A student robotics club wants a life-size wooden semi-humanoid torso on a desk stand. It will draw visitors at fairs and teach servo control. It gestures with two arms, turns and nods its head, and moves its mouth. Members carry it, set it up and repair it with hand tools, so worn drives must be replaceable from hobby suppliers. Later classes will add moving eyes, brows and lips, and the face needs openings for them.

The club's program runs on an Arduino Mega 2560 (102 × 53 mm) with a Bluetooth shield. Both go inside the torso. The stand is clamped or screwed to a desk at its straight front edge. Use is indoors, in shows of several hours. Visitors will push it. One switch must make every movement go limp, and nothing may restart by itself when the switch is reset. Mains voltage must stay inside a closed, approved unit.

The maker is a small equipment firm. It has machining, woodworking, printing, sheet-metal and electronics benches, and outside suppliers for moulding, casting, cutting and finishing.

| Need | Target or limit |
|---|---|
| Yearly volume | 20 |
| Powered movements | 3 per arm; head turn, nod, jaw |
| Height over desk, arms down | 1,150 mm at most |
| Width, arms at rest | 700 mm at most |
| Desk area | 300 × 300 mm at most |
| Mass | 7 kg at most |
| Reach, shoulder to fingertip | 430 mm at least |
| Payload, arm level | 50 g per hand |
| Arm travel from hanging straight | 80° forward, 150° sideways, elbow 110° |
| Arm joint speed | 90° in 0.5 s |
| Head travel | turn 30° each way; 10° down, 20° up; mouth 20° |
| Push at a shoulder | 20 N, any direction |
| Supply | 230 V cord; 5 V, 75 W inside |

The designer's answer:

**1. The loads that size everything**

The level arm sizes the drives. The payload sits 80 + 188 + 174 = 442 mm from the shoulder, so it asks 0.05 × 9.81 × 0.442 = 0.22 N m. I estimate another 0.38 N m for the arm's own weight, still to be tested, which makes 0.60 N m.

The visitor's push sizes the stand. The shoulder is 760 mm above the base plate, so 20 N gives 15.2 N m at the post's foot.

Twenty a year pays for no moulds. Most pieces are therefore flat and laser-cut from 3 mm plywood. Those of chest, neck and head are mostly located by tabs in slots 0.2 mm wider than the sheet.

**2. A chest of two plates**

A printed shell 372 mm wide would have to be split and joined. Two plates 90 mm apart, tied by glued cross plates, give the same outline and leave the sides open for hands and leads.

The electronics set the depth. The controller stack with its plug stands 42 mm off the front plate, and the supply opposite takes 32 mm. That leaves 16 mm for wires.

**3. A post that a push can't turn**

- The post is 50 mm nylon rod, which is easy to saw, drill and tap. The push stresses its foot to less than 1.5 MPa (15,200 N mm over a section modulus of about 12,000 mm³).
- One M12 screw holds it to the base. Alone, that screw could unwind. Two 6 mm dowels, 36 mm apart, take the twist: 20 N at the shoulder joint, 244 mm out from the post, is 4.9 N m, or 135 N on each.
- A 25 mm cross bar carries two depth rods, and a third passes through the post 142 mm lower. The chest would pitch about the bar, so an M4 screw locks the lower rod. It takes about 20 N.
- The post is bored 38 mm for its upper 360 mm, which removes about 0.45 kg.
- The base is 6.35 mm steel, 250 × 224 mm, with windows between diagonal webs. Its lip hangs over the desk's front edge.

**4. Three equal servos in each arm**

A light 0.54 N m servo loses at once, because its stall torque is below the 0.60 N m needed. I choose metal-geared servos of 1.86 N m stall and rate them at a third, 0.62 N m.

The swing servo sits in the shoulder plate. Its horn carries a bent aluminium U-bracket. The spread and elbow servos lie end to end in one flat upper arm, shafts forward. A separate bracket for the elbow would add weight where the shoulder has none to spare.

The spread horn holds the bracket's front leg. A 3 × 8 × 4 mm ball bearing in the rear leg supports the other side.

A blocked fingertip lets the swing servo bend the arm with 1.86 N m. The upper arm's rails beside the servo windows are 2 × 7.25 mm wide. Two glued layers see 1,860 / (14.5 × 6² / 6) = 21 MPa. One layer would see four times that, so the upper arm and the forearm link are both doubled. Birch plywood bears about 60 MPa along its face grain but far less across it; the model names neither species nor grain, and the drawings must.

**5. A forearm built from slices**

Sixteen plywood slices make a block that tapers from 45.5 to 35.5 mm over 140 mm. A solid block would be heavier, and the inner slices can be cut hollow. Beech dowels align all but the outermost while the glue sets. The hand is a hollow cedar blade on a tang. One M3 bolt clamps the tang to a wall of its socket, so the hand can be exchanged and doesn't rattle. The arms have no brakes and drop when stopped, so 4 mm of foam covers the blade's edge and inner flat.

**6. A neck that keeps weight near its shaft**

The pan servo stands upright in the neck shelf and carries a yoke of two cheeks. Driving the nod directly would put the servo 37.5 mm ahead of the pan shaft. I move it back until the lines of the two shafts cross, and use wooden gears of 10 and 14 teeth, module 3.5, which also multiply its torque by 1.4, less about a tenth for friction.

The head turns on a 6 mm acetal rod held by two clips. A micro servo in the left pivot plate moves the jaw. The neck disc is slotted where the left jaw arm dips through it at full nod with the mouth open.

| Axis | Needed, N m | Rated / stall, N m |
|---|---|---|
| Swing, spread | 0.60, estimated | 0.62 / 1.86 |
| Elbow | less, with an 80 mm shorter lever | 0.62 / 1.86 |
| Pan | 0.05 (0.25 kg at 60 mm, full speed in 0.1 s) | 0.18 / 0.54 |
| Nod | 0.12 (0.25 kg at 50 mm) | 0.23 / 0.68 |
| Jaw | 0.01 (20 g at 42 mm) | 0.04 / 0.13 |

**7. Power for nine stalled servos**

All servos stalled, plus the controller, draw 6 × 1.8 + 2 × 1 + 0.65 + 0.2 = 13.65 A. A 5 A supply would collapse, and a breadboard's clips can't carry this current. A sealed 5 V, 15 A supply feeds a power board with one fuse per servo.

A 20 A switch cuts the servos and leaves the controller alive. The controller senses the cut, stops its pulses and waits for a command from the phone.

**8. Leads that follow the joints**

The elbow leads bow 50 mm behind the upper arms to give slack overhead. The jaw lead hangs in a loop inside the chest. Clips on the back plate hold the two leads that come in from each arm, and keyed plugs prevent reversal.

**Making**

- Plywood, cedar and acrylic: laser-cut flat. The head's close seats for the tilt rod and the jaw's sleeve are drilled in a jig.
- Base: laser-cut, lip bent, countersunk and painted, then dowel seats reamed.
- Brackets and cradles: 1.9 mm aluminium, laser-cut, bent, painted black.
- Post, cross bar and depth rods: sawn or turned nylon, drilled, and tapped where screws hold.
- Tilt rod: turned acetal.
- Power board and link shield, which brings the controller's pins to one plug: etched FR4 with soldered connectors.
- Collar: dark cloth, formed and trimmed.
- Bought: servos, horns, bearings, controller, shield, supply, switch, connectors, fasteners and the hands' foam, cut to shape.

**Assembly and service**

1. Press the dowels into the base, set the post on them and screw it from below.
2. Lower the chest floor over the post. Insert the cross bar and depth rods and lock them.
3. Load the back plate with supply, switch, power board, shelf, shoulder plates and decks, then screw it to the rods.
4. Fit the controller to the front plate and close the chest while all its glue is wet.
5. Build the yoke and head, insert and clip the tilt rod, then fit the pinion.
6. Fit brackets, upper arms and forearms. Tie the leads and set the software limits.

Boards, fuses and shoulder servos are reached through the open sides. With the outer face and the tilt rod off, two screws release the jaw frame.

**Check against the brief**

- Volume, 20 a year: met; no piece needs a mould, and the collar only a shaped pad.
- Nine movements: met.
- Height: met, about 1,028 mm at full nod.
- Width: met, about 610 mm.
- Desk area: met, 250 × 224 mm.
- Desk fixing: met, with a lip for the front edge, a flat rim for clamps and eight 4 mm screw holes.
- Mass: met by estimate, about 5.9 kg with 2.5 kg in the steel base; weigh the first one.
- Reach: met, 80 + 188 + 220 = 488 mm.
- Payload: to be tested. The margin is only 3% of rated torque, about 5 g in the hand, and the hand's foam takes about 3 g of it, glue included. If the arm proves heavier, it needs a lighter forearm or stronger servos.
- Arm travel: met on the worse arm, with 93° forward, 168° sideways and 125° at the elbow.
- Speed: 0.3 s at the servo's 300°/s; to be tested under load. At 0.60 N m I expect 300 × (1 − 0.60 / 1.86) = 203°/s, or 0.44 s plus starting and stopping, so faster servos may be needed.
- Head travel: met, with 35° and 40° turn, 12° down, 25° up and 25° mouth.
- Push: to be tested; the calculated post stress is low, less than 1.5 MPa against about 40 MPa for moist nylon. Tipping also pulls the M12 screw with about 15,200 / 25 = 610 N, and the preload left after the nylon creeps has to be worked out.
- Supply: met, 5 V and 75 W, with mains only in the sealed unit and its cord. Its safety approval must be checked when it is ordered.
- Stop and restart: to be tested with the program.
- Controller and shield inside: met, 42 mm high with the plug in a chest 90 mm deep.
- Shows of several hours: to be tested, above all the heat of the arm servos.
- Replaceable drives: to be tried; all nine are hobby servos held by screws, not glue.
- Later face parts: met. The openings are there, and the six windows for small servos are cut like the jaw servo's: 22.9 mm long, notched for the lead, and with screw holes 28 mm apart. A 22.0 mm window would be 0.5 mm too short for the case and need filing.

All four of these weak spots stay open; the first three must be cured:

- There are no brakes, so the arms drop when stopped and may hit a visitor. The hands have foam on their edges and inner flats, which lead in a sideways drop, but the blow from overhead has to be measured, and a damper fitted at each shoulder if it can hurt; a brake would keep the arms from going limp.
- Only software keeps the arms off the chest and head, where they can trap a finger. Spread and elbow need fixed stops that leave room for one beside the chest, so the arms hang straighter at rest; the brief's travel still folds a hand onto the head or close behind the back, and the pinch there has to be measured.
- A stalled arm servo draws 1.8 A, which its 2 A fuse won't clear, so it can overheat. Each servo needs a fuse that its own stall current blows before the case gets hot; tests must show that quick starts don't blow it.
- The swing, elbow and pan servos' own bearings carry the arms, forearms and head. A 20 N push at the shoulder joint, 67.5 mm out from its plate, bends the swing shaft with 1.35 N m. The servo's maker must confirm that load, or the bracket needs a separate bearing at the chest.

**Before visitors come near the arms**

The model that follows still lacks these fuses and stops, and no robot may be released until it has them, its servo bearings are shown to hold, and it has passed the tests of blow, pinch, fuses, push and restart.

design.py (build123d, millimetres) builds the pieces and their assembly, and ends with product, the parts list, where each made piece names the folder of its shop programs. Its other words: bodies: what moves as one, the first standing still; joins: how the copies of a body hold; joints: a tree, each at 0 in the pose drawn; couples: gears, screws, belts and cables; cables: drawn only; order: each copy with the way it comes from, and how far; show: about six seconds of the product at work; stands: false if it is held, hung or bolted down; mounted: what a wall, door or bench holds; bends: pressed aside as the other moves; yearly: how many are made in a year; spec: the ratings, loads, sizes and flows of such a product; drives: what moves each axis; tools: tool points with their payload. Part 1 of 3:

FILE: design.py
"""Plywood semi-humanoid torso on a desk stand: two three-axis arms and a head with pan, tilt and jaw, on nine hobby servos."""

import math

from build123d import *


# ---- Sheet and joints
PLY = 3  # set to the measured sheet before cutting: slots and the hand's tang follow it
PLAY = 0.2  # of a tab in its slot
RUNNING, SEATED = 0.3, 0.1  # of a pin that turns in plywood, and of one that sits in a drilled hole
SIDE_GAP = 0.6  # between plates that pass each other
TAB = 6.4  # the short tabs of head and yoke
PIN_HOLE = 2.2  # the least hole that the laser cuts in this plywood
M2_CLEAR, M3_CLEAR, M4_CLEAR, M6_CLEAR = 2.2, 3.2, 4.3, 6.4

# ---- Standard hobby servo: shaft along z, origin under the flange, case toward +x
SERVO_L, SERVO_W, SERVO_OFFSET = 40.5, 20, 10
SERVO_BELOW, SERVO_ABOVE, SERVO_BOSS = 27, 8.5, 10
SERVO_FLANGE, SERVO_FLANGE_L, SERVO_FLANGE_W = 2.5, 55, 18.5
SERVO_PITCH, SERVO_ROW = 49, 10
SERVO_HOLES = [(SERVO_OFFSET + i * SERVO_PITCH / 2, j * SERVO_ROW / 2) for i in (-1, 1) for j in (-1, 1)]
SERVO_END, SERVO_BOOT, SERVO_PLAY = SERVO_OFFSET - SERVO_L / 2, 1, 0.5  # the lead leaves this end of the case through a boot
SERVO_LEAD = (SERVO_END - SERVO_BOOT, 0, -23)
LEAD_NOTCH, LEAD_NOTCH_AT = 6, SERVO_END - SERVO_PLAY / 2  # lets boot and lead through a window
SPLINE_D, SPLINE_TEETH, SPLINE_TOP = 5.9, 25, 14  # 25T standard output spline
HORN_D, HORN_HUB, HORN_FOOT, HORN_SEAT, HORN_TOP, HORN_PCD = 21, 9, 11, 15, 17.5, 14
HORN_HOLES = [(HORN_PCD / 2, 0), (0, HORN_PCD / 2), (-HORN_PCD / 2, 0), (0, -HORN_PCD / 2)]
TILT_HORN_HUB, TILT_HORN_PCD, PINION_BOLT = 8.5, 15, 3.1  # the screws' heads lie 0.4 clear of the hub
TILT_HORN_HOLES = [(x * TILT_HORN_PCD / HORN_PCD, y * TILT_HORN_PCD / HORN_PCD) for x, y in HORN_HOLES]
DRIVER_HOLE = 6.2  # over a horn's centre screw

# ---- Micro servo, 9 g class, in the same frame
MICRO_L, MICRO_W, MICRO_OFFSET = 22.5, 12, 5.3
MICRO_BELOW, MICRO_ABOVE, MICRO_CAP, MICRO_FLANGE, MICRO_FLANGE_L, MICRO_PITCH = 16, 6.7, 10.7, 2.5, 32, 28
MICRO_SPLINE_D, MICRO_SPLINE_TEETH = 4.8, 21
MICRO_HORN_HUB, MICRO_HORN_T, MICRO_HORN_HOLES = 7, 1.5, (8, 14)
MICRO_HORN_SCREWS = [(d, 0) for d in MICRO_HORN_HOLES]
MICRO_PLAY, MICRO_NOTCH_W, MICRO_NOTCH_L = 0.4, 6, 1.4  # of its window, and the notch for its lead

# ---- Base and skeleton
BASE_T = 6.35  # 6 mm plate in the nearest stock thickness
BASE_W, BASE_REAR, BASE_FRONT, BASE_BEND, BASE_LIP = 250, 108, 102, 8, 42
DESK_Z = BASE_LIP  # the desk's top; the lip hangs over its edge, down to z = 0
WINDOW_X, WINDOW_Y, WEB_W, PAD_GAP = 100, 85, 42, 0.8
BASE_HOLE_D, BASE_HOLE_STEPS = 4, (0.365, 0.73)  # desk screws, as shares of the diagonal
POST_SCREW_CLEAR, POST_SCREW_HEAD, POST_SCREW_RIM, POST_SCREW_SUNK = 13.5, 22, 1, 0.2  # DIN 963 M12
POST_D, POST_TAP = 50, 28
POST_OVERSIZE = 1.3  # extruded rod is sold up to this much over its size
POST_TOP, POST_BORE, POST_BORE_L, DRILL_POINT = 650, 38, 360, 118  # the upper end, bored to keep the weight low
DOWEL_D, DOWEL_L, DOWEL_PLACES = 6, 20, [(-18, 0), (18, 0)]  # two ISO 2338 m6 pins clock the post and take its twist off the screw
DOWEL_SEAT, DOWEL_SLIP, DOWEL_DEPTH = 5.98, 6.1, 16  # reamed in the base, drilled in the post
CROSS_SCREW_HOLE = 4.2  # an M4 screw through post and lower rod keeps the chest from pitching
BAR_D, BAR_L, ROD_D, ROD_TAP = 25, 290, 15, 19  # a T of post and cross bar carries the three depth rods
SLIP, EDGE = 0.2, 0.5

# ---- Chest: heights from its lowest point
CHEST_RISE, CHEST_H, CHEST_DEPTH, CHEST_CORNER = 438, 371, 90, 20
CHEST_Z = DESK_Z + CHEST_RISE
CHEST_SIDE = [(120, 11), (169.5, 192), (186, CHEST_H)]
ROD_X, ROD_HIGH, ROD_LOW = 126.5, 188, 46
ROD_PLACES = [(-ROD_X, ROD_HIGH), (ROD_X, ROD_HIGH), (0, ROD_LOW)]
FRONT_OPENING, FRONT_OPENING_AT, BACK_OPENING, BACK_OPENING_AT = 67, 278, 160, 271
NECK_W, NECK_FRONT_R, NECK_BACK_TOP, NECK_BACK_R = 92, 10, 416, 14
NECK_FRONT_TOP = 409  # under the collar; the open chin passes over it when the head nods
TONGUE_LEAD = 1  # chamfer that leads a tongue into its slot
SHELF_AT, SHELF_W, SHELF_TONGUE = 401, 88, 58
DECK_AT, DECK_INNER, DECK_TONGUE, DECK_TONGUE_X = 360, 62, 66, 121
SHOULDER_X, SHOULDER_AT, SHOULDER_TONGUE, SHOULDER_DROP = 174.5, 328, 57, 36
FLOOR_AT, FLOOR_W, FLOOR_TONGUE = 11, 210, 115
COLLAR_T, COLLAR_RISE, COLLAR_ROUND = 1, 8, 9
COLLAR_FOLDS, COLLAR_FOLD, COLLAR_KNOT, COLLAR_GRID = 13, 0.3, 75, 4
COLLAR_HEM = [(-72, 10), (-63, -9), (-46, -20), (-28, -27), (-10, -27), (8, -26), (24, -24), (40, -20), (64, -16), (80, -1), (62, 3),
              (54, 18), (49, 36), (38, 49), (18, 50), (-8, 50), (-31, 49), (-45, 39), (-52, 22), (-56, 10)]  # from the chest's top edge

# ---- Electrics
MEGA_L, MEGA_W, MEGA_AT = 101.6, 53.3, (-117, 136.5)  # Arduino Mega 2560 outline and holes
MEGA_HOLES = [(14, 2.5), (15.3, 50.8), (66, 35.6), (90.2, 50.8)]
MEGA_ROWS, SOCKET_H, SHIELD_L, SHIELD_RISE = (2.5, 50.8), 8.5, 48, 11.5
PCB_T, PCB_LIFT, PIN_PITCH = 1.6, 5, 2.54
SHIELD_TOP = 2 * PCB_T + SHIELD_RISE + SOCKET_H
MEGA_D0, MEGA_D8, MEGA_RESET, MEGA_A0 = 63.5, 41.66, 33.02, 50.8  # Arduino shield pattern, which fits one way only
LONG_STRIP, SHORT_STRIP, STRIP_BASE, STRIP_PIN = 8, 6, 2.5, 6
LONG_STRIPS = [(x - (LONG_STRIP - 1) * PIN_PITCH / 2, MEGA_ROWS[1]) for x in (MEGA_D0, MEGA_D8)]
SHORT_STRIPS = [(x + (SHORT_STRIP - 1) * PIN_PITCH / 2, MEGA_ROWS[0]) for x in (MEGA_RESET, MEGA_A0)]
SHIELD_FROM, SHIELD_LINK_AT = 20, (62, MEGA_W / 2)
XH_PITCH, XH_END, XH_KEYED, XH_PLAIN, XH_WALL = 2.5, 2.45, 2.35, 3.4, 0.8  # JST XH: the shroud about the row of pins
XH_FLOOR, XH_H, XH_MATED, XH_KEY, XH_PLAY = 2, 7, 9.8, 1.5, 0.1
SERVO_CORES = {"ground": "#4a2618 plastic", "5 V": "#b8261c plastic", "pulse": "#d8642a plastic"}  # pins 1 to 3 of a servo's plug
SERVO_PINS = {"right elbow": 6, "right spread": 5, "right swing": 4, "tilt": 11, "pan": 10, "jaw": 12, "left swing": 7, "left spread": 8, "left elbow": 9}
LINK_CORES = ["5 V", *SERVO_PINS, "sense", "ground"]  # pins 1 to 12 of both link plugs
BOARD_L, BOARD_W, BOARD_CORNER, BOARD_INSET, BOARD_AT = 96, 76, 2, 4, (80, 113)
BOARD_HOLES = [(i * (BOARD_L / 2 - BOARD_INSET), j * (BOARD_W / 2 - BOARD_INSET)) for i in (-1, 1) for j in (-1, 1)]
HEADER_PLACES, HEADER_TURN, SHIELD_LINK_TURN = [(k * 9, 11) for k in range(-4, 5)], -90, 90
INLET_AT, SWITCH_TERMINAL_AT, LINK_AT = (-28, -31), (8, -31), (0, -4)
SUPPLY_L, SUPPLY_W, SUPPLY_H, SUPPLY_EAR, SUPPLY_AT = 145, 60, 32, 3, (-62, 108)
SUPPLY_HOLES = [(s * 20, -s * (SUPPLY_L / 2 + 5)) for s in (-1, 1)]
SWITCH_L, SWITCH_W, SWITCH_DEPTH, SWITCH_TAB_X, SWITCH_TAB_END, SWITCH_AT = 30, 22, 18, 5.5, 28, (88, 40)
CORE_D, WIRE_D, CORD_D = 1.3, 3, 6
CLIP_AT, CLIP_REACH, CLIP_T, CORD_GRIP = (-92, 26), 10, 1.2, 5.5
LEAD_CLIPS_AT, LEAD_GRIP = [((-130, 140), 0), ((148, 140), 90)], 4
ELBOW_LEAD_BOW = 50  # slack behind the upper arm, which the elbow's lead takes up when the arm goes overhead

# ---- Arms
SHOULDER_Z = CHEST_Z + SHOULDER_AT
ALU_T, ALU_BEND = 1.9, 2  # 2 mm brackets in the nearest stock thickness
BRACKET_W, BRACKET_GAP, BRACKET_REACH, BRACKET_HOLES = 25, 53, 50, (19, 34)
BEARING_D, BEARING_W, BEARING_FLANGE, STANDOFF_L = 8, 4, 0.9, 3  # idler F693ZZ and the clinched standoff that spaces it
BEARING_SEAT, BEARING_LEAD = 7.99, 0.3  # reamed N7; the flange and the clamped inner ring keep the bearing in both ways
CRADLE_SIDE, CRADLE_EAR, CRADLE_END, CRADLE_TAB, CLINCH_HOLE = 13.5, 9.5, 29, 20, 4.2  # idler cradle
UPPER_T, NUT_POCKET = 2 * PLY, 7.3  # the upper arm's second layer
CRADLE_DEPTH = BRACKET_GAP - HORN_TOP - UPPER_T + ALU_T + BEARING_FLANGE - BEARING_W - (STANDOFF_L - ALU_T)
UPPER_L, UPPER_W, UPPER_END = 80, 35, 25
LINK_W, LINK_L, LINK_BOLT = 33, 86, 72
LINK_T = 2 * PLY  # two glued links bear the swing's torque and a knock on the hand
BLOCK_TOP, BLOCK_L, BLOCK_D0, BLOCK_D1, SLICES = 48, 140, 45.5, 35.5, 7  # slices on each side of the two middle ones
WRIST, TONGUE_END = BLOCK_TOP + BLOCK_L, 4
HOLLOW_FROM, HOLLOW_TO, HOLLOW_WALL, HOLLOW_LAP = 91, 136, 4.5, 3
TANG_L, TANG_SLICES, HAND_BOLT, REGISTER_AT = 40, 3, 20, 166  # the hand's tang and its socket
TANG_PLAY = 0.6  # across the blade; the bolt takes it up, and clamps the tang to the socket's outer wall
T_NUT_D, T_NUT_L, T_NUT_FLANGE, T_NUT_T, HAND_WASHER = 4.1, 4, 13, 1, 0.8  # the bolt's T-nut in the tang
PEG_D, PEG_AT, PEG_SLICES = 3, 142, 5  # dowels that register the slices and toes while the glue sets
WRIST_PEGS, REGISTER_D, REGISTER_L = [(174, 11), (183, 11)], 2, 8
HAND_L, HAND_SKIN, HAND_FRAME, HAND_ROUND = 220, 2, 4, 3
HAND_T, HAND_RIM, HAND_HILT = HAND_SKIN + HAND_FRAME, 5, 12
HAND_FRONT = [(0, 14), (90, 18), (174, 32)]  # the blade's outline from the side
HAND_BACK = [(HAND_L, -2), (120, -25), (0, -14)]
HAND_TIP = (HAND_L, 6)
FOAM_T, FOAM_FROM = 4, 1  # on the blade's edge and inner flat; it starts clear of the forearm
CONNECTORS = [((-211, 12, 628), (-192, 12, 608)), ((189, 12, 562), (180, 12, 538)), ((146, 12, 432), (150, 12, 408))]  # ends of the extension plugs in the arm leads
TIES = [((-228, 13, 724), (-229, 13, 714)), ((204, 13, 685), (203, 13, 675))]  # where a cable tie gathers the two leads of an arm
POSES = {"right": dict(side=-1, swing=-1, spread=26, forearm=-1), "left": dict(side=1, swing=3, spread=33, forearm=-1.5)}

# ---- Neck yoke: y across the pan axis, heights from its underside
SHELF_Z = CHEST_Z + SHELF_AT + PLY / 2
YOKE_Z = SHELF_Z + HORN_TOP
YOKE_W, YOKE_L, YOKE_TAB_Y, DISC_L, DISC_END = 70, 35, 9, 61, 27
KEEL_SLOT_W, KEEL_SLOT_END = 7, -20.5  # the left jaw arm dips into this slot in the disc's round rim when the head nods with its mouth open
CHEEK_REAR, CHEEK_NOSE, CHEEK_STEP = 66.5, 9, (-20.5, 78)
CHEEK_CHIN, CHEEK_NOTCH = (-17.5, 51.5), [(-17.5, 22), (-10.5, 28)]
TIE_W, TIE_LOW, TIE_HIGH, TIE_NOTCH, TIE_TABS = 75, 24.5, 53.5, (52, 5.5), (33, 45)
BRIDGE_H = 12
TILT_Y, TILT_AT, PINION_AT = -37.5, 70, 49.5
TILT_Z = YOKE_Z + TILT_AT
TILT_ROD_D, TILT_ROD_ENDS = 6, (-50, 42)
E_CLIP_D, E_CLIP_T, E_GROOVE_D, E_GROOVE_W, E_CLIP_GAP = 11, 0.7, 5, 0.75, 0.4  # DIN 6799 clips inside the pivot plates let the head come off
TILT_SERVO_X = -(YOKE_W / 2 - PLY - SERVO_FLANGE)
GEAR_X = TILT_SERVO_X - HORN_SEAT

# ---- Tilt gears: 20 degree involute, module 3.5, on a widened centre distance
MODULE, PRESSURE, PINION_TEETH, SECTOR_TEETH = 3.5, 20, 10, 14
GEAR_CENTRES = math.hypot(TILT_Y, TILT_AT - PINION_AT)
GEAR_LINE = math.degrees(math.atan2(PINION_AT - TILT_AT, -TILT_Y))
PINION_TOOTH, PINION_TIP, PINION_ROOT = 6, 21, 14.5
SECTOR_TOOTH, SECTOR_TIP, SECTOR_ROOT, TOOTH_CROWN = 4.8, 27.2, 20.5, 0.4
SECTOR_REAR, SECTOR_TABS, SECTOR_NOTCH, SECTOR_HOLES = 23.5, (4, 16), (8, -3.5, -11.5), [(5, 5.5), (5, -5.5)]

# ---- Head: across, rearward and up from the tilt axis
FACE_AT, SPACER_L = -28, 6
INNER_AT = FACE_AT + 2 * PLY + SPACER_L  # the back of the inner face
FACE_W, FACE_TOP, FACE_CORNER, INNER_BOTTOM = 130, 90.5, 15, -39.5
JOWL = [(FACE_W / 2, 10), (54, -7), (47.5, -24), (45.5, -38), (45, -51)]
MOUTH_W, MOUTH_TOP, MOUTH_BOTTOM = 67, -40, -55.5
FACE_SCREWS = [(53.5, 82), (56, 11), (46.5, -17)]
EYE_D, EYE_AT = 45.5, (31, 45.5)
BROW_D, BROW_AT, LIP_D, LIP_AT, KEY_W, KEY_L = 13.5, (26, 78), 14, (22, -41), 5.5, 9.5
BROW_WINDOW_AT, INNER_HOLES = (22, 79), [(54.5, 67), (54.5, 29.5), (54.5, 19.5), (6, 30)]
NOSE_SLOT, NOSE_ROOT, NOSE_TIP, NOSE_TOP, NOSE_TAB = (-10.5, 37), (-8.5, 33), (-50.5, -4.5), 58, 30
SKULL_X, SKULL_REAR, SKULL_TOP, SKULL_BOTTOM = 59.5, 53, 84, 14
SKULL_CROWN, SKULL_NAPE = [(30, SKULL_TOP), (43, 81.5), (SKULL_REAR, 77)], [(SKULL_REAR, 24), (46, 18), (37.5, SKULL_BOTTOM)]
SKULL_FRONT_TABS, SKULL_REAR_TABS, SKULL_HOLES = (67, 31), (69, 32.5), [(-10, 67), (-10, 19.5)]
OVAL_AT, OVAL_L, OVAL_W, OVAL_END, OVAL_LEAN = (11, 44), 30, 14.5, 4.5, 65
LID_WINDOW_AT = (32, 50)
SKULL_FLOOR_AT, SKULL_FLOOR_TABS, LEAD_HOLE = 27, (-0.5, 33), 12
EYE_PLATE_AT, EYE_PLATE_TOP, EYE_PLATE_TABS = -2.5, 70, (56, 40.5)
EYE_PLATE_HOLE, EYE_PLATE_PINS, EYE_PLATE_SLOT, EYE_PLATE_GAP = (11.5, (42.5, 45.5)), [(32, 46), (25, 46)], (20, 10, (31, 36)), (40, 27, 46)
REAR_W, REAR_WINDOW_AT, REAR_HOLES = 127, (42, 45), [(12, 85), (20, 37.5)]
REAR_EDGE = [(20, 16.5), (32, 24), (REAR_W / 2, 24), (REAR_W / 2, 77), (39, 77), (21, 90)]
RIB_TABS, RIB_SLOPE = (67, 37.5), [(16, 83), (EYE_PLATE_AT + PLY / 2, 63)]
PIVOT_X, PIVOT_TABS, PIVOT_HUB = YOKE_W / 2 - 1.5 * PLY - SIDE_GAP, (8, -27), 12
PIVOT_SKIRT = [(19, -22), (20.5, -30), (19, -39), (10.5, -52), (-12.5, -52), (-12.5, -41), (INNER_AT, -37)]
PIVOT_TIE_AT, PIVOT_TIE_H = (-2, -14), 11
PIVOT_SCREW_AT, PIVOT_NUT_AT, PIVOT_SLOT_L = -10, 3.5, 8  # a screw and nut in a T-slot hold each pivot plate to the inner face
JAW_AT, JAW_PIN_D, JAW_PIN_L, JAW_HUB = (5, -41), 4, 6, 8  # the jaw's pin and hubs
JAW_SERVO_X = PIVOT_X - PLY / 2
JAW_ARMS_X = (-(JAW_SERVO_X - SIDE_GAP - PLY / 2), JAW_SERVO_X - SPLINE_TOP + PLY / 2)
JAW_KEEL = [(10, -55.5), (5, -62.5), (-12, -63.5), (-19, -65), (FACE_AT + PLY, -63)]
JAW_FRONT_TOP, JAW_TIE_AT, JAW_TIE_H = -48.5, (-6, -55.5), 11
CHIN_W, CHIN_TOP, CHIN_SIDE, CHIN_POINT, CHIN_TAB = 64.5, -41.5, -61, (18.5, -66.5), -54
GUM_BOTTOM, GUM_LAP = -57, -52


# ---- Sketch features
def holes(d, *places):
    with Locations(*places):
        Circle(d / 2, mode=Mode.SUBTRACT)


def windows(w, h, *places):
    with Locations(*places):
        Rectangle(w, h, mode=Mode.SUBTRACT)


def lands(w, h, *places):
    with Locations(*places):
        Rectangle(w, h)


def upright_slots(*places, length=TAB):
    windows(PLY + PLAY, length + PLAY, *places)


def level_slots(*places, length=TAB):
    windows(length + PLAY, PLY + PLAY, *places)


def side_tabs(*places, length=TAB):
    """Tabs that stand one thickness out of an upright edge."""
    lands(2 * PLY, length, *places)


def pairs(*places):
    return [(s * x, y) for x, y in places for s in (-1, 1)]


def span(x0, x1, y0, y1, mode=Mode.ADD):
    with Locations(((x0 + x1) / 2, (y0 + y1) / 2)):
        Rectangle(abs(x1 - x0), abs(y1 - y0), mode=mode)


def polar(r, degrees):
    return r * math.cos(math.radians(degrees)), r * math.sin(math.radians(degrees))


def corners(sketch, *places):
    return [v for v in sketch.vertices() if any(math.dist((v.X, v.Y), p) < 0.01 for p in places)]


def oval(length, width, end):
    """Four tangent arcs: end is the radius of the two ends."""
    a, b = length / 2 - end, width / 2
    flank = (a * a + b * b - end * end) / (2 * (b - end))
    x, y = a * flank / (flank - end), (flank - b) * end / (flank - end)
    with BuildSketch() as sketch:
        with BuildLine():
            for s in (-1, 1):
                ThreePointArc((-x, s * y), (0, s * b), (x, s * y))
                ThreePointArc((s * x, -y), (s * length / 2, 0), (s * x, y))
        make_face()
    return sketch.sketch


def tongues(length):
    """The two tongues of a plate that spans the chest along y."""
    with BuildSketch() as sketch:
        Rectangle(length, CHEST_DEPTH + 2 * PLY)
        chamfer(sketch.vertices(), TONGUE_LEAD)
    return sketch.sketch


def servo_seat(place, notch=True):
    """Window and screw holes for a standard servo whose shaft is at place, with a notch where its lead has to pass."""
    with Locations(place):
        windows(SERVO_L + SERVO_PLAY, SERVO_W + SERVO_PLAY, (SERVO_OFFSET, 0))
        holes(M4_CLEAR, *SERVO_HOLES)
        if notch:
            holes(LEAD_NOTCH, (LEAD_NOTCH_AT, 0))


def empty_micro_seat(place):
    """Window, lead notch and screw holes for an eye or brow servo, which this head goes without; cut like the jaw servo's."""
    end = (MICRO_L + MICRO_PLAY) / 2
    with Locations(place):
        windows(2 * end, MICRO_W + MICRO_PLAY, (0, 0))
        windows(2 * MICRO_NOTCH_L, MICRO_NOTCH_W, (end, 0))
        windows(MICRO_PITCH / 2 - end, M2_CLEAR, ((MICRO_PITCH / 2 + end) / 2, 0))
        holes(M2_CLEAR, *pairs((MICRO_PITCH / 2, 0)))


def plate(sketch, thickness=PLY):
    with BuildPart() as part:
        extrude(sketch, amount=thickness, dir=(0, 0, 1))
    return part.part


LOW = (Align.CENTER, Align.CENTER, Align.MIN)
HIGH = (Align.CENTER, Align.CENTER, Align.MAX)


def block(x0, x1, y0, y1, z0, z1, mode=Mode.ADD):
    with Locations((x0, y0, z0)):
        Box(x1 - x0, y1 - y0, z1 - z0, align=Align.MIN, mode=mode)


def barrel(d, z0, z1, *places, mode=Mode.ADD):
    with Locations(*[(x, y, z0) for x, y in places or [(0, 0)]]):
        Cylinder(d / 2, z1 - z0, align=LOW, mode=mode)


# ---- Stand
DIAGONAL = math.atan2(WINDOW_Y, WINDOW_X)
BASE_HOLES = [(i * k * WINDOW_X, j * k * WINDOW_Y) for k in BASE_HOLE_STEPS for i in (-1, 1) for j in (-1, 1)]
BASE_SINK = POST_SCREW_HEAD + 2 * (POST_SCREW_RIM + POST_SCREW_SUNK)


def base_windows():
    """Four triangles between the frame and its diagonal webs."""
    with BuildSketch() as sketch:
        Rectangle(2 * WINDOW_X, 2 * WINDOW_Y)
        for way in (-1, 1):
            Rectangle(4 * WINDOW_X, WEB_W, rotation=way * math.degrees(DIAGONAL), mode=Mode.SUBTRACT)
    return sketch.sketch


def make_base():
    with BuildPart() as part:
        with BuildSketch(Plane.YZ) as section:
            span(-BASE_FRONT - BASE_BEND - BASE_T, BASE_REAR, -BASE_LIP, BASE_T)
            span(-BASE_FRONT - BASE_BEND, BASE_REAR, -BASE_LIP, 0, Mode.SUBTRACT)
            fillet(corners(section, (-BASE_FRONT - BASE_BEND, 0)), BASE_BEND)
            fillet(corners(section, (-BASE_FRONT - BASE_BEND - BASE_T, BASE_T)), BASE_BEND + BASE_T)
        extrude(amount=BASE_W / 2, both=True)
        fillet(part.edges().filter_by(Axis.Z).group_by(Axis.Y)[-1], BASE_BEND)
        extrude(base_windows(), amount=BASE_T, mode=Mode.SUBTRACT)
        barrel(BASE_HOLE_D, 0, BASE_T, *BASE_HOLES, mode=Mode.SUBTRACT)
        barrel(DOWEL_SEAT, 0, BASE_T, *DOWEL_PLACES, mode=Mode.SUBTRACT)
        with Locations(Rot(180, 0, 0)):
            CounterSinkHole(POST_SCREW_CLEAR / 2, BASE_SINK / 2, counter_sink_angle=90)
    return part.part


def make_base_pad():
    """The pale pad in the front window, glued on its two flanks."""
    with BuildSketch() as sketch:
        add(base_windows().faces().sort_by(Axis.Y)[0])
        span(-WINDOW_X, -WINDOW_X / 2, -WINDOW_Y, 0, Mode.SUBTRACT)
        windows(2 * WINDOW_X, 2 * PAD_GAP, (0, -WINDOW_Y))
    return plate(sketch.sketch)


POST_L = POST_TOP - BASE_T
POST_BAR_AT, POST_ROD_AT = (CHEST_RISE + h - BASE_T for h in (ROD_HIGH, ROD_LOW))


def make_post():
    with BuildPart() as part:
        Cylinder(POST_D / 2, POST_L, align=LOW)
        with Locations((0, 0, POST_BAR_AT)):
            Cylinder(BAR_D / 2, POST_D, rotation=(0, 90, 0), mode=Mode.SUBTRACT)
        with Locations((0, 0, POST_ROD_AT)):
            Cylinder(ROD_D / 2, POST_D, rotation=(90, 0, 0), mode=Mode.SUBTRACT)
            Cylinder(CROSS_SCREW_HOLE / 2, POST_D, rotation=(0, 90, 0), mode=Mode.SUBTRACT)
        barrel(12, 0, POST_TAP, mode=Mode.SUBTRACT)  # M12
        barrel(10.2, POST_TAP, POST_TAP + 5, mode=Mode.SUBTRACT)
        barrel(DOWEL_SLIP, 0, DOWEL_DEPTH, *DOWEL_PLACES, mode=Mode.SUBTRACT)
        barrel(POST_BORE, POST_L - POST_BORE_L, POST_L, mode=Mode.SUBTRACT)
        with Locations((0, 0, POST_L - POST_BORE_L)):
            Cone(0, POST_BORE / 2, POST_BORE / 2 / math.tan(math.radians(DRILL_POINT / 2)), align=HIGH, mode=Mode.SUBTRACT)
    return part.part


def make_cross_bar():
    with BuildPart() as part:
        Cylinder((BAR_D - SLIP) / 2, BAR_L)
        chamfer(part.edges().filter_by(GeomType.CIRCLE), EDGE)
        with Locations((0, 0, -ROD_X), (0, 0, ROD_X)):
            Cylinder(ROD_D / 2, BAR_D, rotation=(90, 0, 0), mode=Mode.SUBTRACT)
        for z0, z1 in ((-BAR_L / 2, -ROD_X), (ROD_X, BAR_L / 2)):
            barrel(M4_CLEAR, z0, z1, mode=Mode.SUBTRACT)  # a screw from each end locks its depth rod
    return part.part


def make_depth_rod():
    with BuildPart() as part:
        Cylinder((ROD_D - SLIP) / 2, CHEST_DEPTH, align=LOW)
        chamfer(part.edges().filter_by(GeomType.CIRCLE), EDGE)
        for z0, z1 in ((0, ROD_TAP), (CHEST_DEPTH - ROD_TAP, CHEST_DEPTH)):
            barrel(4, z0, z1, mode=Mode.SUBTRACT)  # M4
            barrel(3.3, z0 - 3, z1 + 3, mode=Mode.SUBTRACT)
        with Locations((0, 0, CHEST_DEPTH / 2)):
            Cylinder(2, ROD_D, rotation=(0, 90, 0), mode=Mode.SUBTRACT)  # M4
    return part.part


# ---- Chest
def chest_panel(neck_top, neck_radius):
    """What front and back have in common: outline, neck, slots and rod holes."""
    with BuildSketch() as sketch:
        with BuildLine():
            left = [(-x, y) for x, y in CHEST_SIDE]
            ThreePointArc(left[0], (0, 0), CHEST_SIDE[0])
            ThreePointArc(*CHEST_SIDE)
            Line(CHEST_SIDE[-1], left[-1])
            ThreePointArc(*left)
        make_face()
        fillet(corners(sketch, *pairs(CHEST_SIDE[-1])), CHEST_CORNER)
        span(-NECK_W / 2, NECK_W / 2, CHEST_H, neck_top)
        fillet(corners(sketch, *pairs((NECK_W / 2, neck_top))), neck_radius)
        level_slots((0, SHELF_AT), length=SHELF_TONGUE)
        level_slots(*pairs((DECK_TONGUE_X, DECK_AT)), length=DECK_TONGUE)
        level_slots((0, FLOOR_AT), length=FLOOR_TONGUE)
        upright_slots(*pairs((SHOULDER_X, SHOULDER_AT)), length=SHOULDER_TONGUE)
        holes(M4_CLEAR, *ROD_PLACES)
    return sketch.sketch


def make_front_plate():
    with BuildSketch() as sketch:
        add(chest_panel(NECK_FRONT_TOP, NECK_FRONT_R))
        holes(FRONT_OPENING, (0, FRONT_OPENING_AT))
        holes(M2_CLEAR, *[(MEGA_AT[0] + x, MEGA_AT[1] - y) for x, y in MEGA_HOLES])
    return plate(sketch.sketch)


def make_back_plate():
    with BuildSketch() as sketch:
        add(chest_panel(NECK_BACK_TOP, NECK_BACK_R))
        holes(BACK_OPENING, (0, BACK_OPENING_AT))
        with Locations(BOARD_AT):
            holes(M3_CLEAR, *BOARD_HOLES)
        with Locations(SUPPLY_AT):
            holes(M3_CLEAR, *SUPPLY_HOLES)
        holes(M3_CLEAR, *[at for at, _ in LEAD_CLIPS_AT])
        windows(SWITCH_L + PLAY, SWITCH_W + PLAY, SWITCH_AT)
    return plate(sketch.sketch)


def make_shoulder_plate():
    with BuildSketch() as sketch:
        span(-CHEST_DEPTH / 2, CHEST_DEPTH / 2, -SHOULDER_DROP, DECK_AT + PLY / 2 - SHOULDER_AT)
        add(tongues(SHOULDER_TONGUE), rotation=90)
        servo_seat(Location())
    return plate(sketch.sketch)


def make_deck():
    with BuildSketch() as sketch:
        span(DECK_INNER - DECK_TONGUE_X, SHOULDER_X - PLY / 2 - DECK_TONGUE_X, -CHEST_DEPTH / 2, CHEST_DEPTH / 2)
        add(tongues(DECK_TONGUE))
    return plate(sketch.sketch)


def make_neck_shelf():
    with BuildSketch() as sketch:
        Rectangle(SHELF_W, CHEST_DEPTH)
        add(tongues(SHELF_TONGUE))
        servo_seat(Location())
    return plate(sketch.sketch)


def make_chest_floor():
    with BuildSketch() as sketch:
        Rectangle(FLOOR_W, CHEST_DEPTH)
        add(tongues(FLOOR_TONGUE))
        holes(POST_D + POST_OVERSIZE + RUNNING, (0, 0))
        holes(M3_CLEAR, CLIP_AT)
    return plate(sketch.sketch)


def collar_height(x, y):
    """How far the cloth stands off the chest: it rises from the hem, in folds that fan out from under the chin."""
    distance, within = math.inf, False
    for (x0, y0), (x1, y1) in zip(COLLAR_HEM, COLLAR_HEM[1:] + COLLAR_HEM[:1]):
        t = min(max(((x - x0) * (x1 - x0) + (y - y0) * (y1 - y0)) / math.dist((x0, y0), (x1, y1)) ** 2, 0), 1)
        distance = min(distance, math.dist((x, y), (x0 + t * (x1 - x0), y0 + t * (y1 - y0))))
        within ^= (y0 > y) != (y1 > y) and x < x0 + (y - y0) * (x1 - x0) / (y1 - y0)
    fold = COLLAR_FOLD * (1 - y / COLLAR_KNOT) * math.cos(COLLAR_FOLDS * math.atan2(x, COLLAR_KNOT - y))
    return COLLAR_RISE * math.tanh(distance / COLLAR_ROUND) * (1 + fold if within else -1) - COLLAR_T


def collar_drape():
    xs, ys = (range(min(v) - 2 * COLLAR_GRID, max(v) + 3 * COLLAR_GRID, COLLAR_GRID) for v in zip(*COLLAR_HEM))
    return Face.make_surface_from_array_of_points([[(x, y, collar_height(x, y)) for y in ys] for x in xs], tol=0.3)


def make_collar():
    with BuildPart() as part:
        thicken(collar_drape(), amount=COLLAR_T, normal_override=(0, 0, 1))
        split(bisect_by=Plane.XY)
    return part.part


def make_power_board():
    """Fused and switched servo bus; it does the work of a breadboard, whose clips would not bear the servos' current"""
    with BuildSketch() as sketch:
        RectangleRounded(BOARD_L, BOARD_W, BOARD_CORNER)
        holes(M3_CLEAR, *BOARD_HOLES)
    return plate(sketch.sketch, PCB_T)


SHIELD_MIDDLE = (SHIELD_FROM + SHIELD_L / 2, MEGA_W / 2)


def make_link_shield():
    """Tops the controller's stack and brings its pins to one keyed socket"""
    with BuildSketch() as sketch:
        RectangleRounded(SHIELD_L, MEGA_W, BOARD_CORNER)
    return plate(sketch.sketch, PCB_T)


# ---- Arms
def channel(width, height, thickness, radius):
    """The section of a bent U, open upward, of that outer width and height."""
    with BuildSketch() as sketch:
        span(-width / 2, width / 2, 0, height)
        span(thickness - width / 2, width / 2 - thickness, thickness, height, Mode.SUBTRACT)
        fillet(corners(sketch, *pairs((width / 2 - thickness, thickness))), radius)
        fillet(corners(sketch, *pairs((width / 2, 0))), radius + thickness)
    return sketch.sketch


def bracket_leg(front):
    """A leg as seen from outside, from the web's outer face to its round end."""
    with BuildSketch() as sketch:
        span(-BRACKET_W / 2, BRACKET_W / 2, 0, BRACKET_REACH)
        with Locations((0, BRACKET_REACH)):
            Circle(BRACKET_W / 2)
            if front:
                holes(M3_CLEAR, *HORN_HOLES)
            holes(DRIVER_HOLE if front else BEARING_SEAT, (0, 0))
        holes(PIN_HOLE, *[(0, BRACKET_REACH - d) for d in BRACKET_HOLES])
    return sketch.sketch


def make_u_bracket():
    """Long U-bracket of a pan-tilt set: the web on the swing horn, the front leg (+y) on the spread horn."""
    outer = BRACKET_GAP + 2 * ALU_T
    with BuildPart() as part:
        extrude(Plane.YZ * channel(outer, BRACKET_REACH + BRACKET_W, ALU_T, ALU_BEND), amount=BRACKET_W / 2, both=True)
        legs = [extrude(Plane.XZ * bracket_leg(way < 0), amount=way * outer, mode=Mode.PRIVATE) for way in (-1, 1)]
        add(legs[0] + legs[1], mode=Mode.INTERSECT)
        barrel(M3_CLEAR, 0, ALU_T, *HORN_HOLES, mode=Mode.SUBTRACT)
        barrel(DRIVER_HOLE, 0, ALU_T, mode=Mode.SUBTRACT)
        rear = part.faces().sort_by(Axis.Y)[0]
        chamfer(rear.inner_wires().sort_by(SortBy.LENGTH)[-1].edges(), BEARING_LEAD)
    return part.part


CRADLE_AXIS, CRADLE_ROOT = CRADLE_SIDE + ALU_T, CRADLE_DEPTH / 2 - ALU_T - ALU_BEND


def cradle_web(reach):
    """It narrows from the two ears (-y) to the idler tab (+y), and runs on by reach into the bends."""
    x0, x1 = SERVO_OFFSET - CRADLE_END, SERVO_OFFSET + CRADLE_END
    with BuildSketch() as sketch:
        Polygon((x0, -reach), (x1, -reach), (x1, 8 - CRADLE_ROOT), (CRADLE_TAB / 2, CRADLE_ROOT - 1), (CRADLE_TAB / 2, reach),
                (-CRADLE_TAB / 2, reach), (-CRADLE_TAB / 2, CRADLE_ROOT - 1), (x0, 8 - CRADLE_ROOT), align=None)
        span(LEAD_NOTCH_AT, LEAD_NOTCH_AT + SERVO_L + SERVO_PLAY, -reach, 1 - CRADLE_ROOT, Mode.SUBTRACT)
    return sketch.sketch


def cradle_ears():
    """Two ears that reach the servo's flange holes; y runs from the web's outer face."""
    with BuildSketch() as sketch:
        span(SERVO_OFFSET - CRADLE_END, SERVO_OFFSET + CRADLE_END, 0, CRADLE_AXIS + CRADLE_EAR)
        fillet(sketch.vertices().group_by(Axis.Y)[-1], 3)
        span(LEAD_NOTCH_AT, LEAD_NOTCH_AT + SERVO_L + SERVO_PLAY, ALU_T + ALU_BEND, 2 * CRADLE_AXIS, Mode.SUBTRACT)
        holes(M4_CLEAR, *[(x, CRADLE_AXIS + y) for x, y in SERVO_HOLES])
        holes(LEAD_NOTCH, (LEAD_NOTCH_AT, CRADLE_AXIS))
    return sketch.sketch


def cradle_tab():
    """The rear flange, which carries the idler's standoff behind the servo's shaft."""
    with BuildSketch() as sketch:
        span(SERVO_OFFSET - CRADLE_END, SERVO_OFFSET + CRADLE_END, 0, ALU_T + ALU_BEND)
        span(-CRADLE_TAB / 2, CRADLE_TAB / 2, 0, CRADLE_AXIS)
        with Locations((0, CRADLE_AXIS)):
            Circle(CRADLE_TAB / 2)
        holes(CLINCH_HOLE, (0, CRADLE_AXIS))
    return sketch.sketch


def make_cradle():
    """Servo bracket of the pan-tilt set, behind the upper arm"""
    with BuildPart() as part:
        extrude(Plane.YZ * channel(CRADLE_DEPTH, 2 * CRADLE_AXIS, ALU_T, ALU_BEND), amount=2 * CRADLE_END, both=True)
        extrude(cradle_web(CRADLE_DEPTH), amount=2 * CRADLE_AXIS, dir=(0, 0, 1), mode=Mode.INTERSECT)
        ears = extrude(Plane.XZ * cradle_ears(), amount=CRADLE_DEPTH, dir=(0, -1, 0), mode=Mode.PRIVATE)
        tab = extrude(Plane.XZ * cradle_tab(), amount=CRADLE_DEPTH, dir=(0, 1, 0), mode=Mode.PRIVATE)
        add(ears + tab, mode=Mode.INTERSECT)
    return part.part


def upper_arm_sketch():
    with BuildSketch() as sketch:
        with Locations((UPPER_L / 2, 0)):
            SlotOverall(UPPER_L + 2 * UPPER_END, UPPER_W)
        servo_seat(Location())
        servo_seat(Location((UPPER_L, 0, 0), 180))
    return sketch.sketch


def make_upper_arm():
    return plate(upper_arm_sketch())


def make_upper_arm_backing():
    """It carries the swing's torque past the servo windows, and its pockets hold the elbow servo's nuts"""
    with BuildSketch() as sketch:
        add(upper_arm_sketch())
        windows(SERVO_PITCH + 9, NUT_POCKET, *[(UPPER_L - SERVO_OFFSET, s * SERVO_ROW / 2) for s in (-1, 1)])
    return plate(sketch.sketch)


def make_forearm_link():
    with BuildSketch() as sketch:
        Circle(LINK_W / 2)
        span(0, LINK_L, -LINK_W / 2, LINK_W / 2)
        holes(DRIVER_HOLE, (0, 0))
        holes(M3_CLEAR, *HORN_HOLES)
        holes(M6_CLEAR, (LINK_BOLT, 0))
    return plate(sketch.sketch)


WRIST_PEG_PLACES = [(x, s * y) for x, y in WRIST_PEGS for s in (-1, 1)]
TANG_DEPTH, PEG_L = (2 * (k + 1) * PLY for k in (TANG_SLICES, PEG_SLICES))


def slice_half(k, x):
    """Half the width of the forearm's cone in slice k, at x below the elbow."""
    r = (BLOCK_D0 + (BLOCK_D1 - BLOCK_D0) * (x - BLOCK_TOP) / BLOCK_L) / 2
    return math.sqrt(max(r * r - (k * PLY) ** 2, 0))


def slice_sketch(k):
    """Slice k of the forearm block, counted from the middle; the outer ones run out in a tongue."""
    run_out = BLOCK_TOP + BLOCK_L * (BLOCK_D0 - 2 * k * PLY) / (BLOCK_D0 - BLOCK_D1)
    with BuildSketch() as sketch:
        with BuildLine():
            if run_out < WRIST:
                edge = [(x, slice_half(k, x)) for x in (BLOCK_TOP, (BLOCK_TOP + run_out) / 2, run_out - TONGUE_END)]
                ThreePointArc(*edge)
                ThreePointArc(edge[-1], (edge[-1][0] + 0.9 * edge[-1][1], 0), (edge[-1][0], -edge[-1][1]))
                ThreePointArc(*[(x, -y) for x, y in edge])
                Line(edge[0], (BLOCK_TOP, -edge[0][1]))
            else:
                seat = [(WRIST - HAND_BOLT - 5, BLOCK_D1 / 2), (WRIST, BLOCK_D1 / 2)]  # a flat for the hand's bolt
                edge = [(BLOCK_TOP, slice_half(k, BLOCK_TOP)), *(seat if k < 2 else [(WRIST, slice_half(k, WRIST))])]
                Polyline(*edge, *[(x, -y) for x, y in edge[::-1]], close=True)
        make_face()
        if k <= TANG_SLICES:
            span(WRIST - TANG_L, WRIST, -HAND_T - TANG_PLAY / 2, HAND_T + TANG_PLAY / 2, Mode.SUBTRACT)
            holes(PEG_D + SEATED, *WRIST_PEG_PLACES)
        elif run_out > REGISTER_AT:
            holes(PIN_HOLE, (REGISTER_AT, 0))
        if k <= PEG_SLICES:
            holes(PEG_D + SEATED, (PEG_AT, 0))
        if k <= TANG_SLICES + 1:
            half = min(slice_half(k, HOLLOW_TO) - HOLLOW_WALL, slice_half(k + 1, HOLLOW_TO) - HOLLOW_LAP)
            with Locations(((HOLLOW_FROM + HOLLOW_TO) / 2, 0)):
                RectangleRounded(HOLLOW_TO - HOLLOW_FROM, 2 * half, 4, mode=Mode.SUBTRACT)
        if k:
            holes(M6_CLEAR, (LINK_BOLT, 0))
        else:
            span(BLOCK_TOP, LINK_L, -(LINK_W + PLAY) / 2, (LINK_W + PLAY) / 2, Mode.SUBTRACT)
            span(WRIST - HAND_BOLT - M3_CLEAR / 2, WRIST, -BLOCK_D0, BLOCK_D0, Mode.SUBTRACT)
    return sketch.sketch


def make_middle_slice():
    return plate(slice_sketch(0))


def make_slice_1():
    return plate(slice_sketch(1))


def make_slice_2():
    return plate(slice_sketch(2))


def make_slice_3():
    return plate(slice_sketch(3))


def make_slice_4():
    return plate(slice_sketch(4))


def make_slice_5():
    return plate(slice_sketch(5))


def make_slice_6():
    return plate(slice_sketch(6))


def make_slice_7():
    return plate(slice_sketch(7))


def make_slice_toe():
    """What the way of the hand's bolt leaves of a middle slice, on each side of the tang."""
    with BuildSketch() as sketch:
        span(WRIST - HAND_BOLT + M3_CLEAR / 2, WRIST, HAND_T + TANG_PLAY / 2, BLOCK_D1 / 2)
        holes(PEG_D + SEATED, *WRIST_PEGS)
    return plate(sketch.sketch)


def blade():
    """An exchangeable end piece: x from the wrist down, y forward."""
    with BuildSketch() as sketch:
        with BuildLine():
            ThreePointArc(*HAND_FRONT)
            Polyline(HAND_FRONT[-1], HAND_TIP, HAND_BACK[0])
            ThreePointArc(*HAND_BACK)
            Line(HAND_BACK[-1], HAND_FRONT[0])
        make_face()
    return sketch.sketch


def rounded_blade():
    with BuildSketch() as sketch:
        add(blade())
        fillet(corners(sketch, HAND_FRONT[-1], HAND_TIP, HAND_BACK[0]), HAND_ROUND)
    return sketch.sketch


def hand_sketch(hole):
    tang = TANG_DEPTH - PLAY
    with BuildSketch() as sketch:
        add(rounded_blade())
        span(0.5 - TANG_L, 0, -tang / 2, tang / 2)
        chamfer(sketch.vertices().group_by(Axis.X)[0], 1)
        holes(hole, (-HAND_BOLT, 0))
    return sketch.sketch


def make_hand_skin():
    """Its hole takes the flange of the T-nut."""
    return plate(hand_sketch(T_NUT_FLANGE + 2 * PLAY), HAND_SKIN)


def make_hand_frame():
    with BuildSketch() as hollow:
        offset(blade(), -HAND_RIM, kind=Kind.INTERSECTION)
        span(0, HAND_HILT, -HAND_L, HAND_L, Mode.SUBTRACT)
    with BuildSketch() as sketch:
        add(hand_sketch(T_NUT_D))
        add(hollow.sketch, mode=Mode.SUBTRACT)
    return plate(sketch.sketch, HAND_FRAME)


def foam_outline():
    """The blade, grown by the strip round its edge."""
    with BuildSketch() as sketch:
        offset(rounded_blade(), FOAM_T)
        span(-HAND_L, FOAM_FROM, -HAND_L, HAND_L, Mode.SUBTRACT)
    return sketch.sketch


def make_hand_strip():
    """Foam, bent round the blade's edge"""
    with BuildSketch() as sketch:
        add(foam_outline())
        add(rounded_blade(), mode=Mode.SUBTRACT)
    return plate(sketch.sketch, 2 * HAND_T)


def make_hand_pad():
    """Foam over the inner flat and the strip"""
    return plate(foam_outline(), FOAM_T)


# ---- Neck yoke
YOKE_INSIDE = YOKE_W / 2 - PLY


def make_yoke_disc():
    with BuildSketch() as sketch:
        add(oval(YOKE_W, DISC_L, DISC_END))
        Rectangle(2 * YOKE_INSIDE, DISC_L + 1, mode=Mode.INTERSECT)
        side_tabs(*pairs((YOKE_INSIDE, 0)))
        SlotCenterPoint((JAW_ARMS_X[1], -DISC_L / 2), (JAW_ARMS_X[1], KEEL_SLOT_END - KEEL_SLOT_W / 2), KEEL_SLOT_W, mode=Mode.SUBTRACT)
        holes(DRIVER_HOLE, (0, 0))
        holes(M3_CLEAR, *HORN_HOLES)
    return plate(sketch.sketch)


def make_yoke_floor():
    with BuildSketch() as sketch:
        Rectangle(2 * YOKE_INSIDE, YOKE_L)
        side_tabs(*pairs((YOKE_INSIDE, -YOKE_TAB_Y), (YOKE_INSIDE, YOKE_TAB_Y)))
        holes(DRIVER_HOLE, (0, 0))
        holes(M3_CLEAR, *HORN_HOLES)
    return plate(sketch.sketch)


def cheek(notch):
    top = TILT_AT + CHEEK_NOSE
    under = Vector(TILT_Y, TILT_AT) + Vector(polar(CHEEK_NOSE, 240))
    with BuildSketch() as sketch:
        with BuildLine():
            Polyline(under, CHEEK_CHIN, *notch[::-1], (-YOKE_L / 2, 0), (YOKE_L / 2, 0), (YOKE_L / 2, CHEEK_REAR), CHEEK_STEP, (CHEEK_STEP[0], top), (TILT_Y, top))
            ThreePointArc((TILT_Y, top), (TILT_Y - CHEEK_NOSE, TILT_AT), under)
        make_face()
        side_tabs(*[(YOKE_L / 2, h) for h in TIE_TABS])
        windows(TAB + PLAY, 2 * PLY, (0, 0))
        level_slots(*pairs((YOKE_TAB_Y, 1.5 * PLY)))
        holes(TILT_ROD_D + RUNNING, (TILT_Y, TILT_AT))
    return sketch.sketch


def make_right_cheek():
    with BuildSketch() as sketch:
        add(cheek([]))
        servo_seat(Location((0, PINION_AT, 0), -90), notch=False)
    return plate(sketch.sketch)


def make_left_cheek():
    """Its notch takes the jaw servo when the head nods."""
    return plate(cheek(CHEEK_NOTCH))


def make_yoke_tie():
    with BuildSketch() as sketch:
        span(-TIE_W / 2, TIE_W / 2, TIE_LOW, TIE_HIGH)
        windows(TIE_NOTCH[0], 2 * TIE_NOTCH[1], (0, TIE_HIGH))
        upright_slots(*pairs(*[(YOKE_W / 2 - PLY / 2, h) for h in TIE_TABS]))
    return plate(sketch.sketch)


def make_yoke_bridge():
    with BuildSketch() as sketch:
        span(-YOKE_INSIDE, YOKE_INSIDE, -BRIDGE_H, 0)
    return plate(sketch.sketch)


def gear(teeth, tooth, tip, root):
    """Teeth with one arc for each involute flank and a crowned tip; the first points along x."""
    base = MODULE * teeth / 2 * math.cos(math.radians(PRESSURE))
    pitch = GEAR_CENTRES * teeth / (PINION_TEETH + SECTOR_TEETH)

    def involute(r):
        a = math.acos(base / r)
        return math.degrees(math.tan(a) - a)

    def half(r):
        return math.degrees(tooth / 2 / pitch) + involute(pitch) - involute(max(r, base))

    with BuildSketch() as sketch:
        with BuildLine():
            for k in range(teeth):
                mid, step = 360 * k / teeth, 360 / teeth
                for way in (-1, 1):
                    flank = [polar(r, mid + way * half(r)) for r in (root, base, (base + tip) / 2, tip)]
                    Line(*flank[:2])
                    ThreePointArc(*flank[1:])
                ThreePointArc(polar(tip, mid - half(tip)), polar(tip + TOOTH_CROWN, mid), polar(tip, mid + half(tip)))
                ThreePointArc(polar(root, mid + half(root)), polar(root, mid + step / 2), polar(root, mid + step - half(root)))
        make_face()
    return sketch.sketch


def make_pinion():
    with BuildSketch() as sketch:
        add(gear(PINION_TEETH, PINION_TOOTH, PINION_TIP, PINION_ROOT), rotation=180 / PINION_TEETH)
        holes(TILT_HORN_HUB + SEATED, (0, 0))
        holes(PINION_BOLT, *TILT_HORN_HOLES)
    return plate(sketch.sketch)


TILT_ROD_L = TILT_ROD_ENDS[1] - TILT_ROD_ENDS[0]
E_GROOVES = [s * (JAW_SERVO_X - E_CLIP_GAP - E_GROOVE_W / 2) - TILT_ROD_ENDS[0] for s in (-1, 1)]  # their middles, along the rod


def make_tilt_rod():
    with BuildPart() as part:
        Cylinder(TILT_ROD_D / 2, TILT_ROD_L, align=LOW)
        chamfer(part.edges().filter_by(GeomType.CIRCLE), EDGE)
        with Locations(*[(0, 0, z - E_GROOVE_W / 2) for z in E_GROOVES]):
            add(make_ring(E_GROOVE_D, 2 * TILT_ROD_D, E_GROOVE_W), mode=Mode.SUBTRACT)
    return part.part


# ---- Head
FLOOR_UNDER, FLOOR_OVER = SKULL_FLOOR_AT - PLY / 2, SKULL_FLOOR_AT + PLY / 2
SKULL_INSIDE = SKULL_X - PLY / 2

PIVOT_SCREWS = pairs((PIVOT_X, PIVOT_SCREW_AT))


def face_blank():
    """What the two faces have in common: outline, eyes and spacer holes."""
    with BuildSketch() as sketch:
        with BuildLine():
            Polyline((0, FACE_TOP), (FACE_W / 2, FACE_TOP), JOWL[0])
            ThreePointArc(*JOWL[:3])
            ThreePointArc(*JOWL[2:])
            Polyline(JOWL[-1], (MOUTH_W / 2, MOUTH_BOTTOM), (MOUTH_W / 2, MOUTH_TOP), (0, MOUTH_TOP))
            mirror(about=Plane.YZ)
        make_face()
        fillet(corners(sketch, *pairs((FACE_W / 2, FACE_TOP))), FACE_CORNER)
        holes(EYE_D, *pairs(EYE_AT))
        holes(M3_CLEAR, *pairs(*FACE_SCREWS))
    return sketch.sketch


def make_outer_face():
    with BuildSketch() as sketch:
        add(face_blank())
        holes(BROW_D, *pairs(BROW_AT))
        windows(KEY_L, KEY_W, *pairs((BROW_AT[0] - KEY_L / 2, BROW_AT[1])))
        holes(LIP_D, *pairs(LIP_AT))
        windows(KEY_W, KEY_L, *pairs((LIP_AT[0], LIP_AT[1] + KEY_L / 2)))
        span(-(PLY + PLAY) / 2, (PLY + PLAY) / 2, *NOSE_SLOT, Mode.SUBTRACT)
        holes(PIN_HOLE, (0, MOUTH_TOP + 2.5))
    return plate(sketch.sketch)


def make_inner_face():
    with BuildSketch() as sketch:
        add(face_blank())
        span(-FACE_W, FACE_W, MOUTH_BOTTOM, INNER_BOTTOM, Mode.SUBTRACT)
        holes(LIP_D, *pairs(LIP_AT))
        holes(M3_CLEAR, *pairs(*INNER_HOLES), *PIVOT_SCREWS)
        for x, y in pairs(BROW_WINDOW_AT):
            empty_micro_seat(Location((x, y, 0), 180 * (x < 0)))
        upright_slots(*pairs(*[(SKULL_X, h) for h in SKULL_FRONT_TABS], *[(PIVOT_X, h) for h in PIVOT_TABS]))
        upright_slots(*[(GEAR_X + PLY / 2, h) for h in SECTOR_TABS])
        upright_slots((0, NOSE_TOP - NOSE_TAB / 2), length=NOSE_TAB)
    return plate(sketch.sketch)


def make_nose():
    """Its root is shut in between the two faces."""
    with BuildSketch() as sketch:
        Polygon((FACE_AT + PLY, NOSE_ROOT[1]), (FACE_AT, NOSE_ROOT[1]), NOSE_TIP, (FACE_AT, NOSE_ROOT[0]), (FACE_AT + PLY, NOSE_ROOT[0]), align=None)
        fillet(corners(sketch, NOSE_TIP), 2)
        span(FACE_AT + PLY, INNER_AT - PLY, NOSE_ROOT[0], NOSE_TOP)
        side_tabs((INNER_AT - PLY, NOSE_TOP - NOSE_TAB / 2), length=NOSE_TAB)
    return plate(sketch.sketch)


def make_skull_side():
    with BuildSketch() as sketch:
        with BuildLine():
            Polyline(SKULL_NAPE[-1], (INNER_AT, SKULL_BOTTOM), (INNER_AT, SKULL_TOP), SKULL_CROWN[0])
            ThreePointArc(*SKULL_CROWN)
            Line(SKULL_CROWN[-1], SKULL_NAPE[0])
            ThreePointArc(*SKULL_NAPE)
        make_face()
        side_tabs(*[(INNER_AT, h) for h in SKULL_FRONT_TABS], *[(SKULL_REAR, h) for h in SKULL_REAR_TABS])
        upright_slots(*[(EYE_PLATE_AT, h) for h in EYE_PLATE_TABS])
        level_slots(*[(u, SKULL_FLOOR_AT) for u in SKULL_FLOOR_TABS])
        holes(3.5, *SKULL_HOLES)
        empty_micro_seat(Location((*LID_WINDOW_AT, 0), 90))
        with Locations(OVAL_AT):
            add(oval(OVAL_L, OVAL_W, OVAL_END), rotation=OVAL_LEAN, mode=Mode.SUBTRACT)
    return plate(sketch.sketch)


def make_skull_floor():
    with BuildSketch() as sketch:
        span(-SKULL_INSIDE, SKULL_INSIDE, INNER_AT, SKULL_REAR)
        side_tabs(*pairs(*[(SKULL_INSIDE, u) for u in SKULL_FLOOR_TABS]))
        holes(LEAD_HOLE, *pairs((EYE_AT[0], SKULL_FLOOR_TABS[1])))
    return plate(sketch.sketch)


def make_eye_plate():
    with BuildSketch() as sketch:
        span(-SKULL_INSIDE, SKULL_INSIDE, FLOOR_OVER, EYE_PLATE_TOP)
        side_tabs(*pairs(*[(SKULL_INSIDE, h) for h in EYE_PLATE_TABS]))
        holes(EYE_PLATE_HOLE[0], *pairs(EYE_PLATE_HOLE[1]))
        holes(2.5, *pairs(*EYE_PLATE_PINS))
        with Locations(*pairs(EYE_PLATE_SLOT[2])):
            SlotOverall(*EYE_PLATE_SLOT[:2], mode=Mode.SUBTRACT)
        with Locations((0, EYE_PLATE_GAP[2])):
            SlotOverall(*EYE_PLATE_GAP[:2], mode=Mode.SUBTRACT)
    return plate(sketch.sketch)


def make_skull_rib():
    with BuildSketch() as sketch:
        Polygon((RIB_SLOPE[1][0], FLOOR_OVER), (SKULL_REAR, FLOOR_OVER), (SKULL_REAR, RIB_SLOPE[0][1]), *RIB_SLOPE, align=None)
        side_tabs(*[(SKULL_REAR, h) for h in RIB_TABS])
    return plate(sketch.sketch)


def make_skull_rear():
    with BuildSketch() as sketch:
        Polygon(*REAR_EDGE, *[(-x, y) for x, y in REAR_EDGE[::-1]], align=None)
        upright_slots(*pairs(*[(SKULL_X, h) for h in SKULL_REAR_TABS]), *[(0, h) for h in RIB_TABS])
        holes(M3_CLEAR, *pairs(*REAR_HOLES))
        for x, y in pairs(REAR_WINDOW_AT):
            empty_micro_seat(Location((x, y, 0), -90))
    return plate(sketch.sketch)


def pivot_plate():
    flats, high = SQUARE_NUTS[3]
    with BuildSketch() as sketch:
        with BuildLine():
            Polyline(polar(PIVOT_HUB, -45), *PIVOT_SKIRT, (INNER_AT, FLOOR_UNDER), (0, FLOOR_UNDER), (0, PIVOT_HUB))
            ThreePointArc((0, PIVOT_HUB), (PIVOT_HUB, 0), polar(PIVOT_HUB, -45))
        make_face()
        side_tabs(*[(INNER_AT, h) for h in PIVOT_TABS])
        windows(2 * PIVOT_SLOT_L, M3_CLEAR, (INNER_AT, PIVOT_SCREW_AT))
        windows(high + PLAY, flats + PLAY, (INNER_AT + PIVOT_NUT_AT + (high + PLAY) / 2, PIVOT_SCREW_AT))
        upright_slots(PIVOT_TIE_AT)
        holes(TILT_ROD_D + SEATED, (0, 0))
    return sketch.sketch


def make_right_pivot_plate():
    with BuildSketch() as sketch:
        add(pivot_plate())
        holes(JAW_PIN_D + RUNNING, JAW_AT)
    return plate(sketch.sketch)


JAW_SERVO_SCREWS = [(JAW_AT[0], JAW_AT[1] + MICRO_OFFSET + s * MICRO_PITCH / 2) for s in (-1, 1)]
JAW_HORN_SCREWS = [(JAW_AT[0] - d, JAW_AT[1]) for d in MICRO_HORN_HOLES]


def make_left_pivot_plate():
    """The notch for the servo's lead opens into the lower screw's hole."""
    u, v = JAW_AT[0], JAW_AT[1] + MICRO_OFFSET
    sill = v - (MICRO_L + MICRO_PLAY) / 2
    with BuildSketch() as sketch:
        add(pivot_plate())
        windows(MICRO_W + MICRO_PLAY, MICRO_L + MICRO_PLAY, (u, v))
        windows(MICRO_NOTCH_W, 2 * MICRO_NOTCH_L, (u, sill))
        span(u - M2_CLEAR / 2, u + M2_CLEAR / 2, JAW_SERVO_SCREWS[0][1], sill, Mode.SUBTRACT)
        holes(M2_CLEAR, *JAW_SERVO_SCREWS)
    return plate(sketch.sketch)
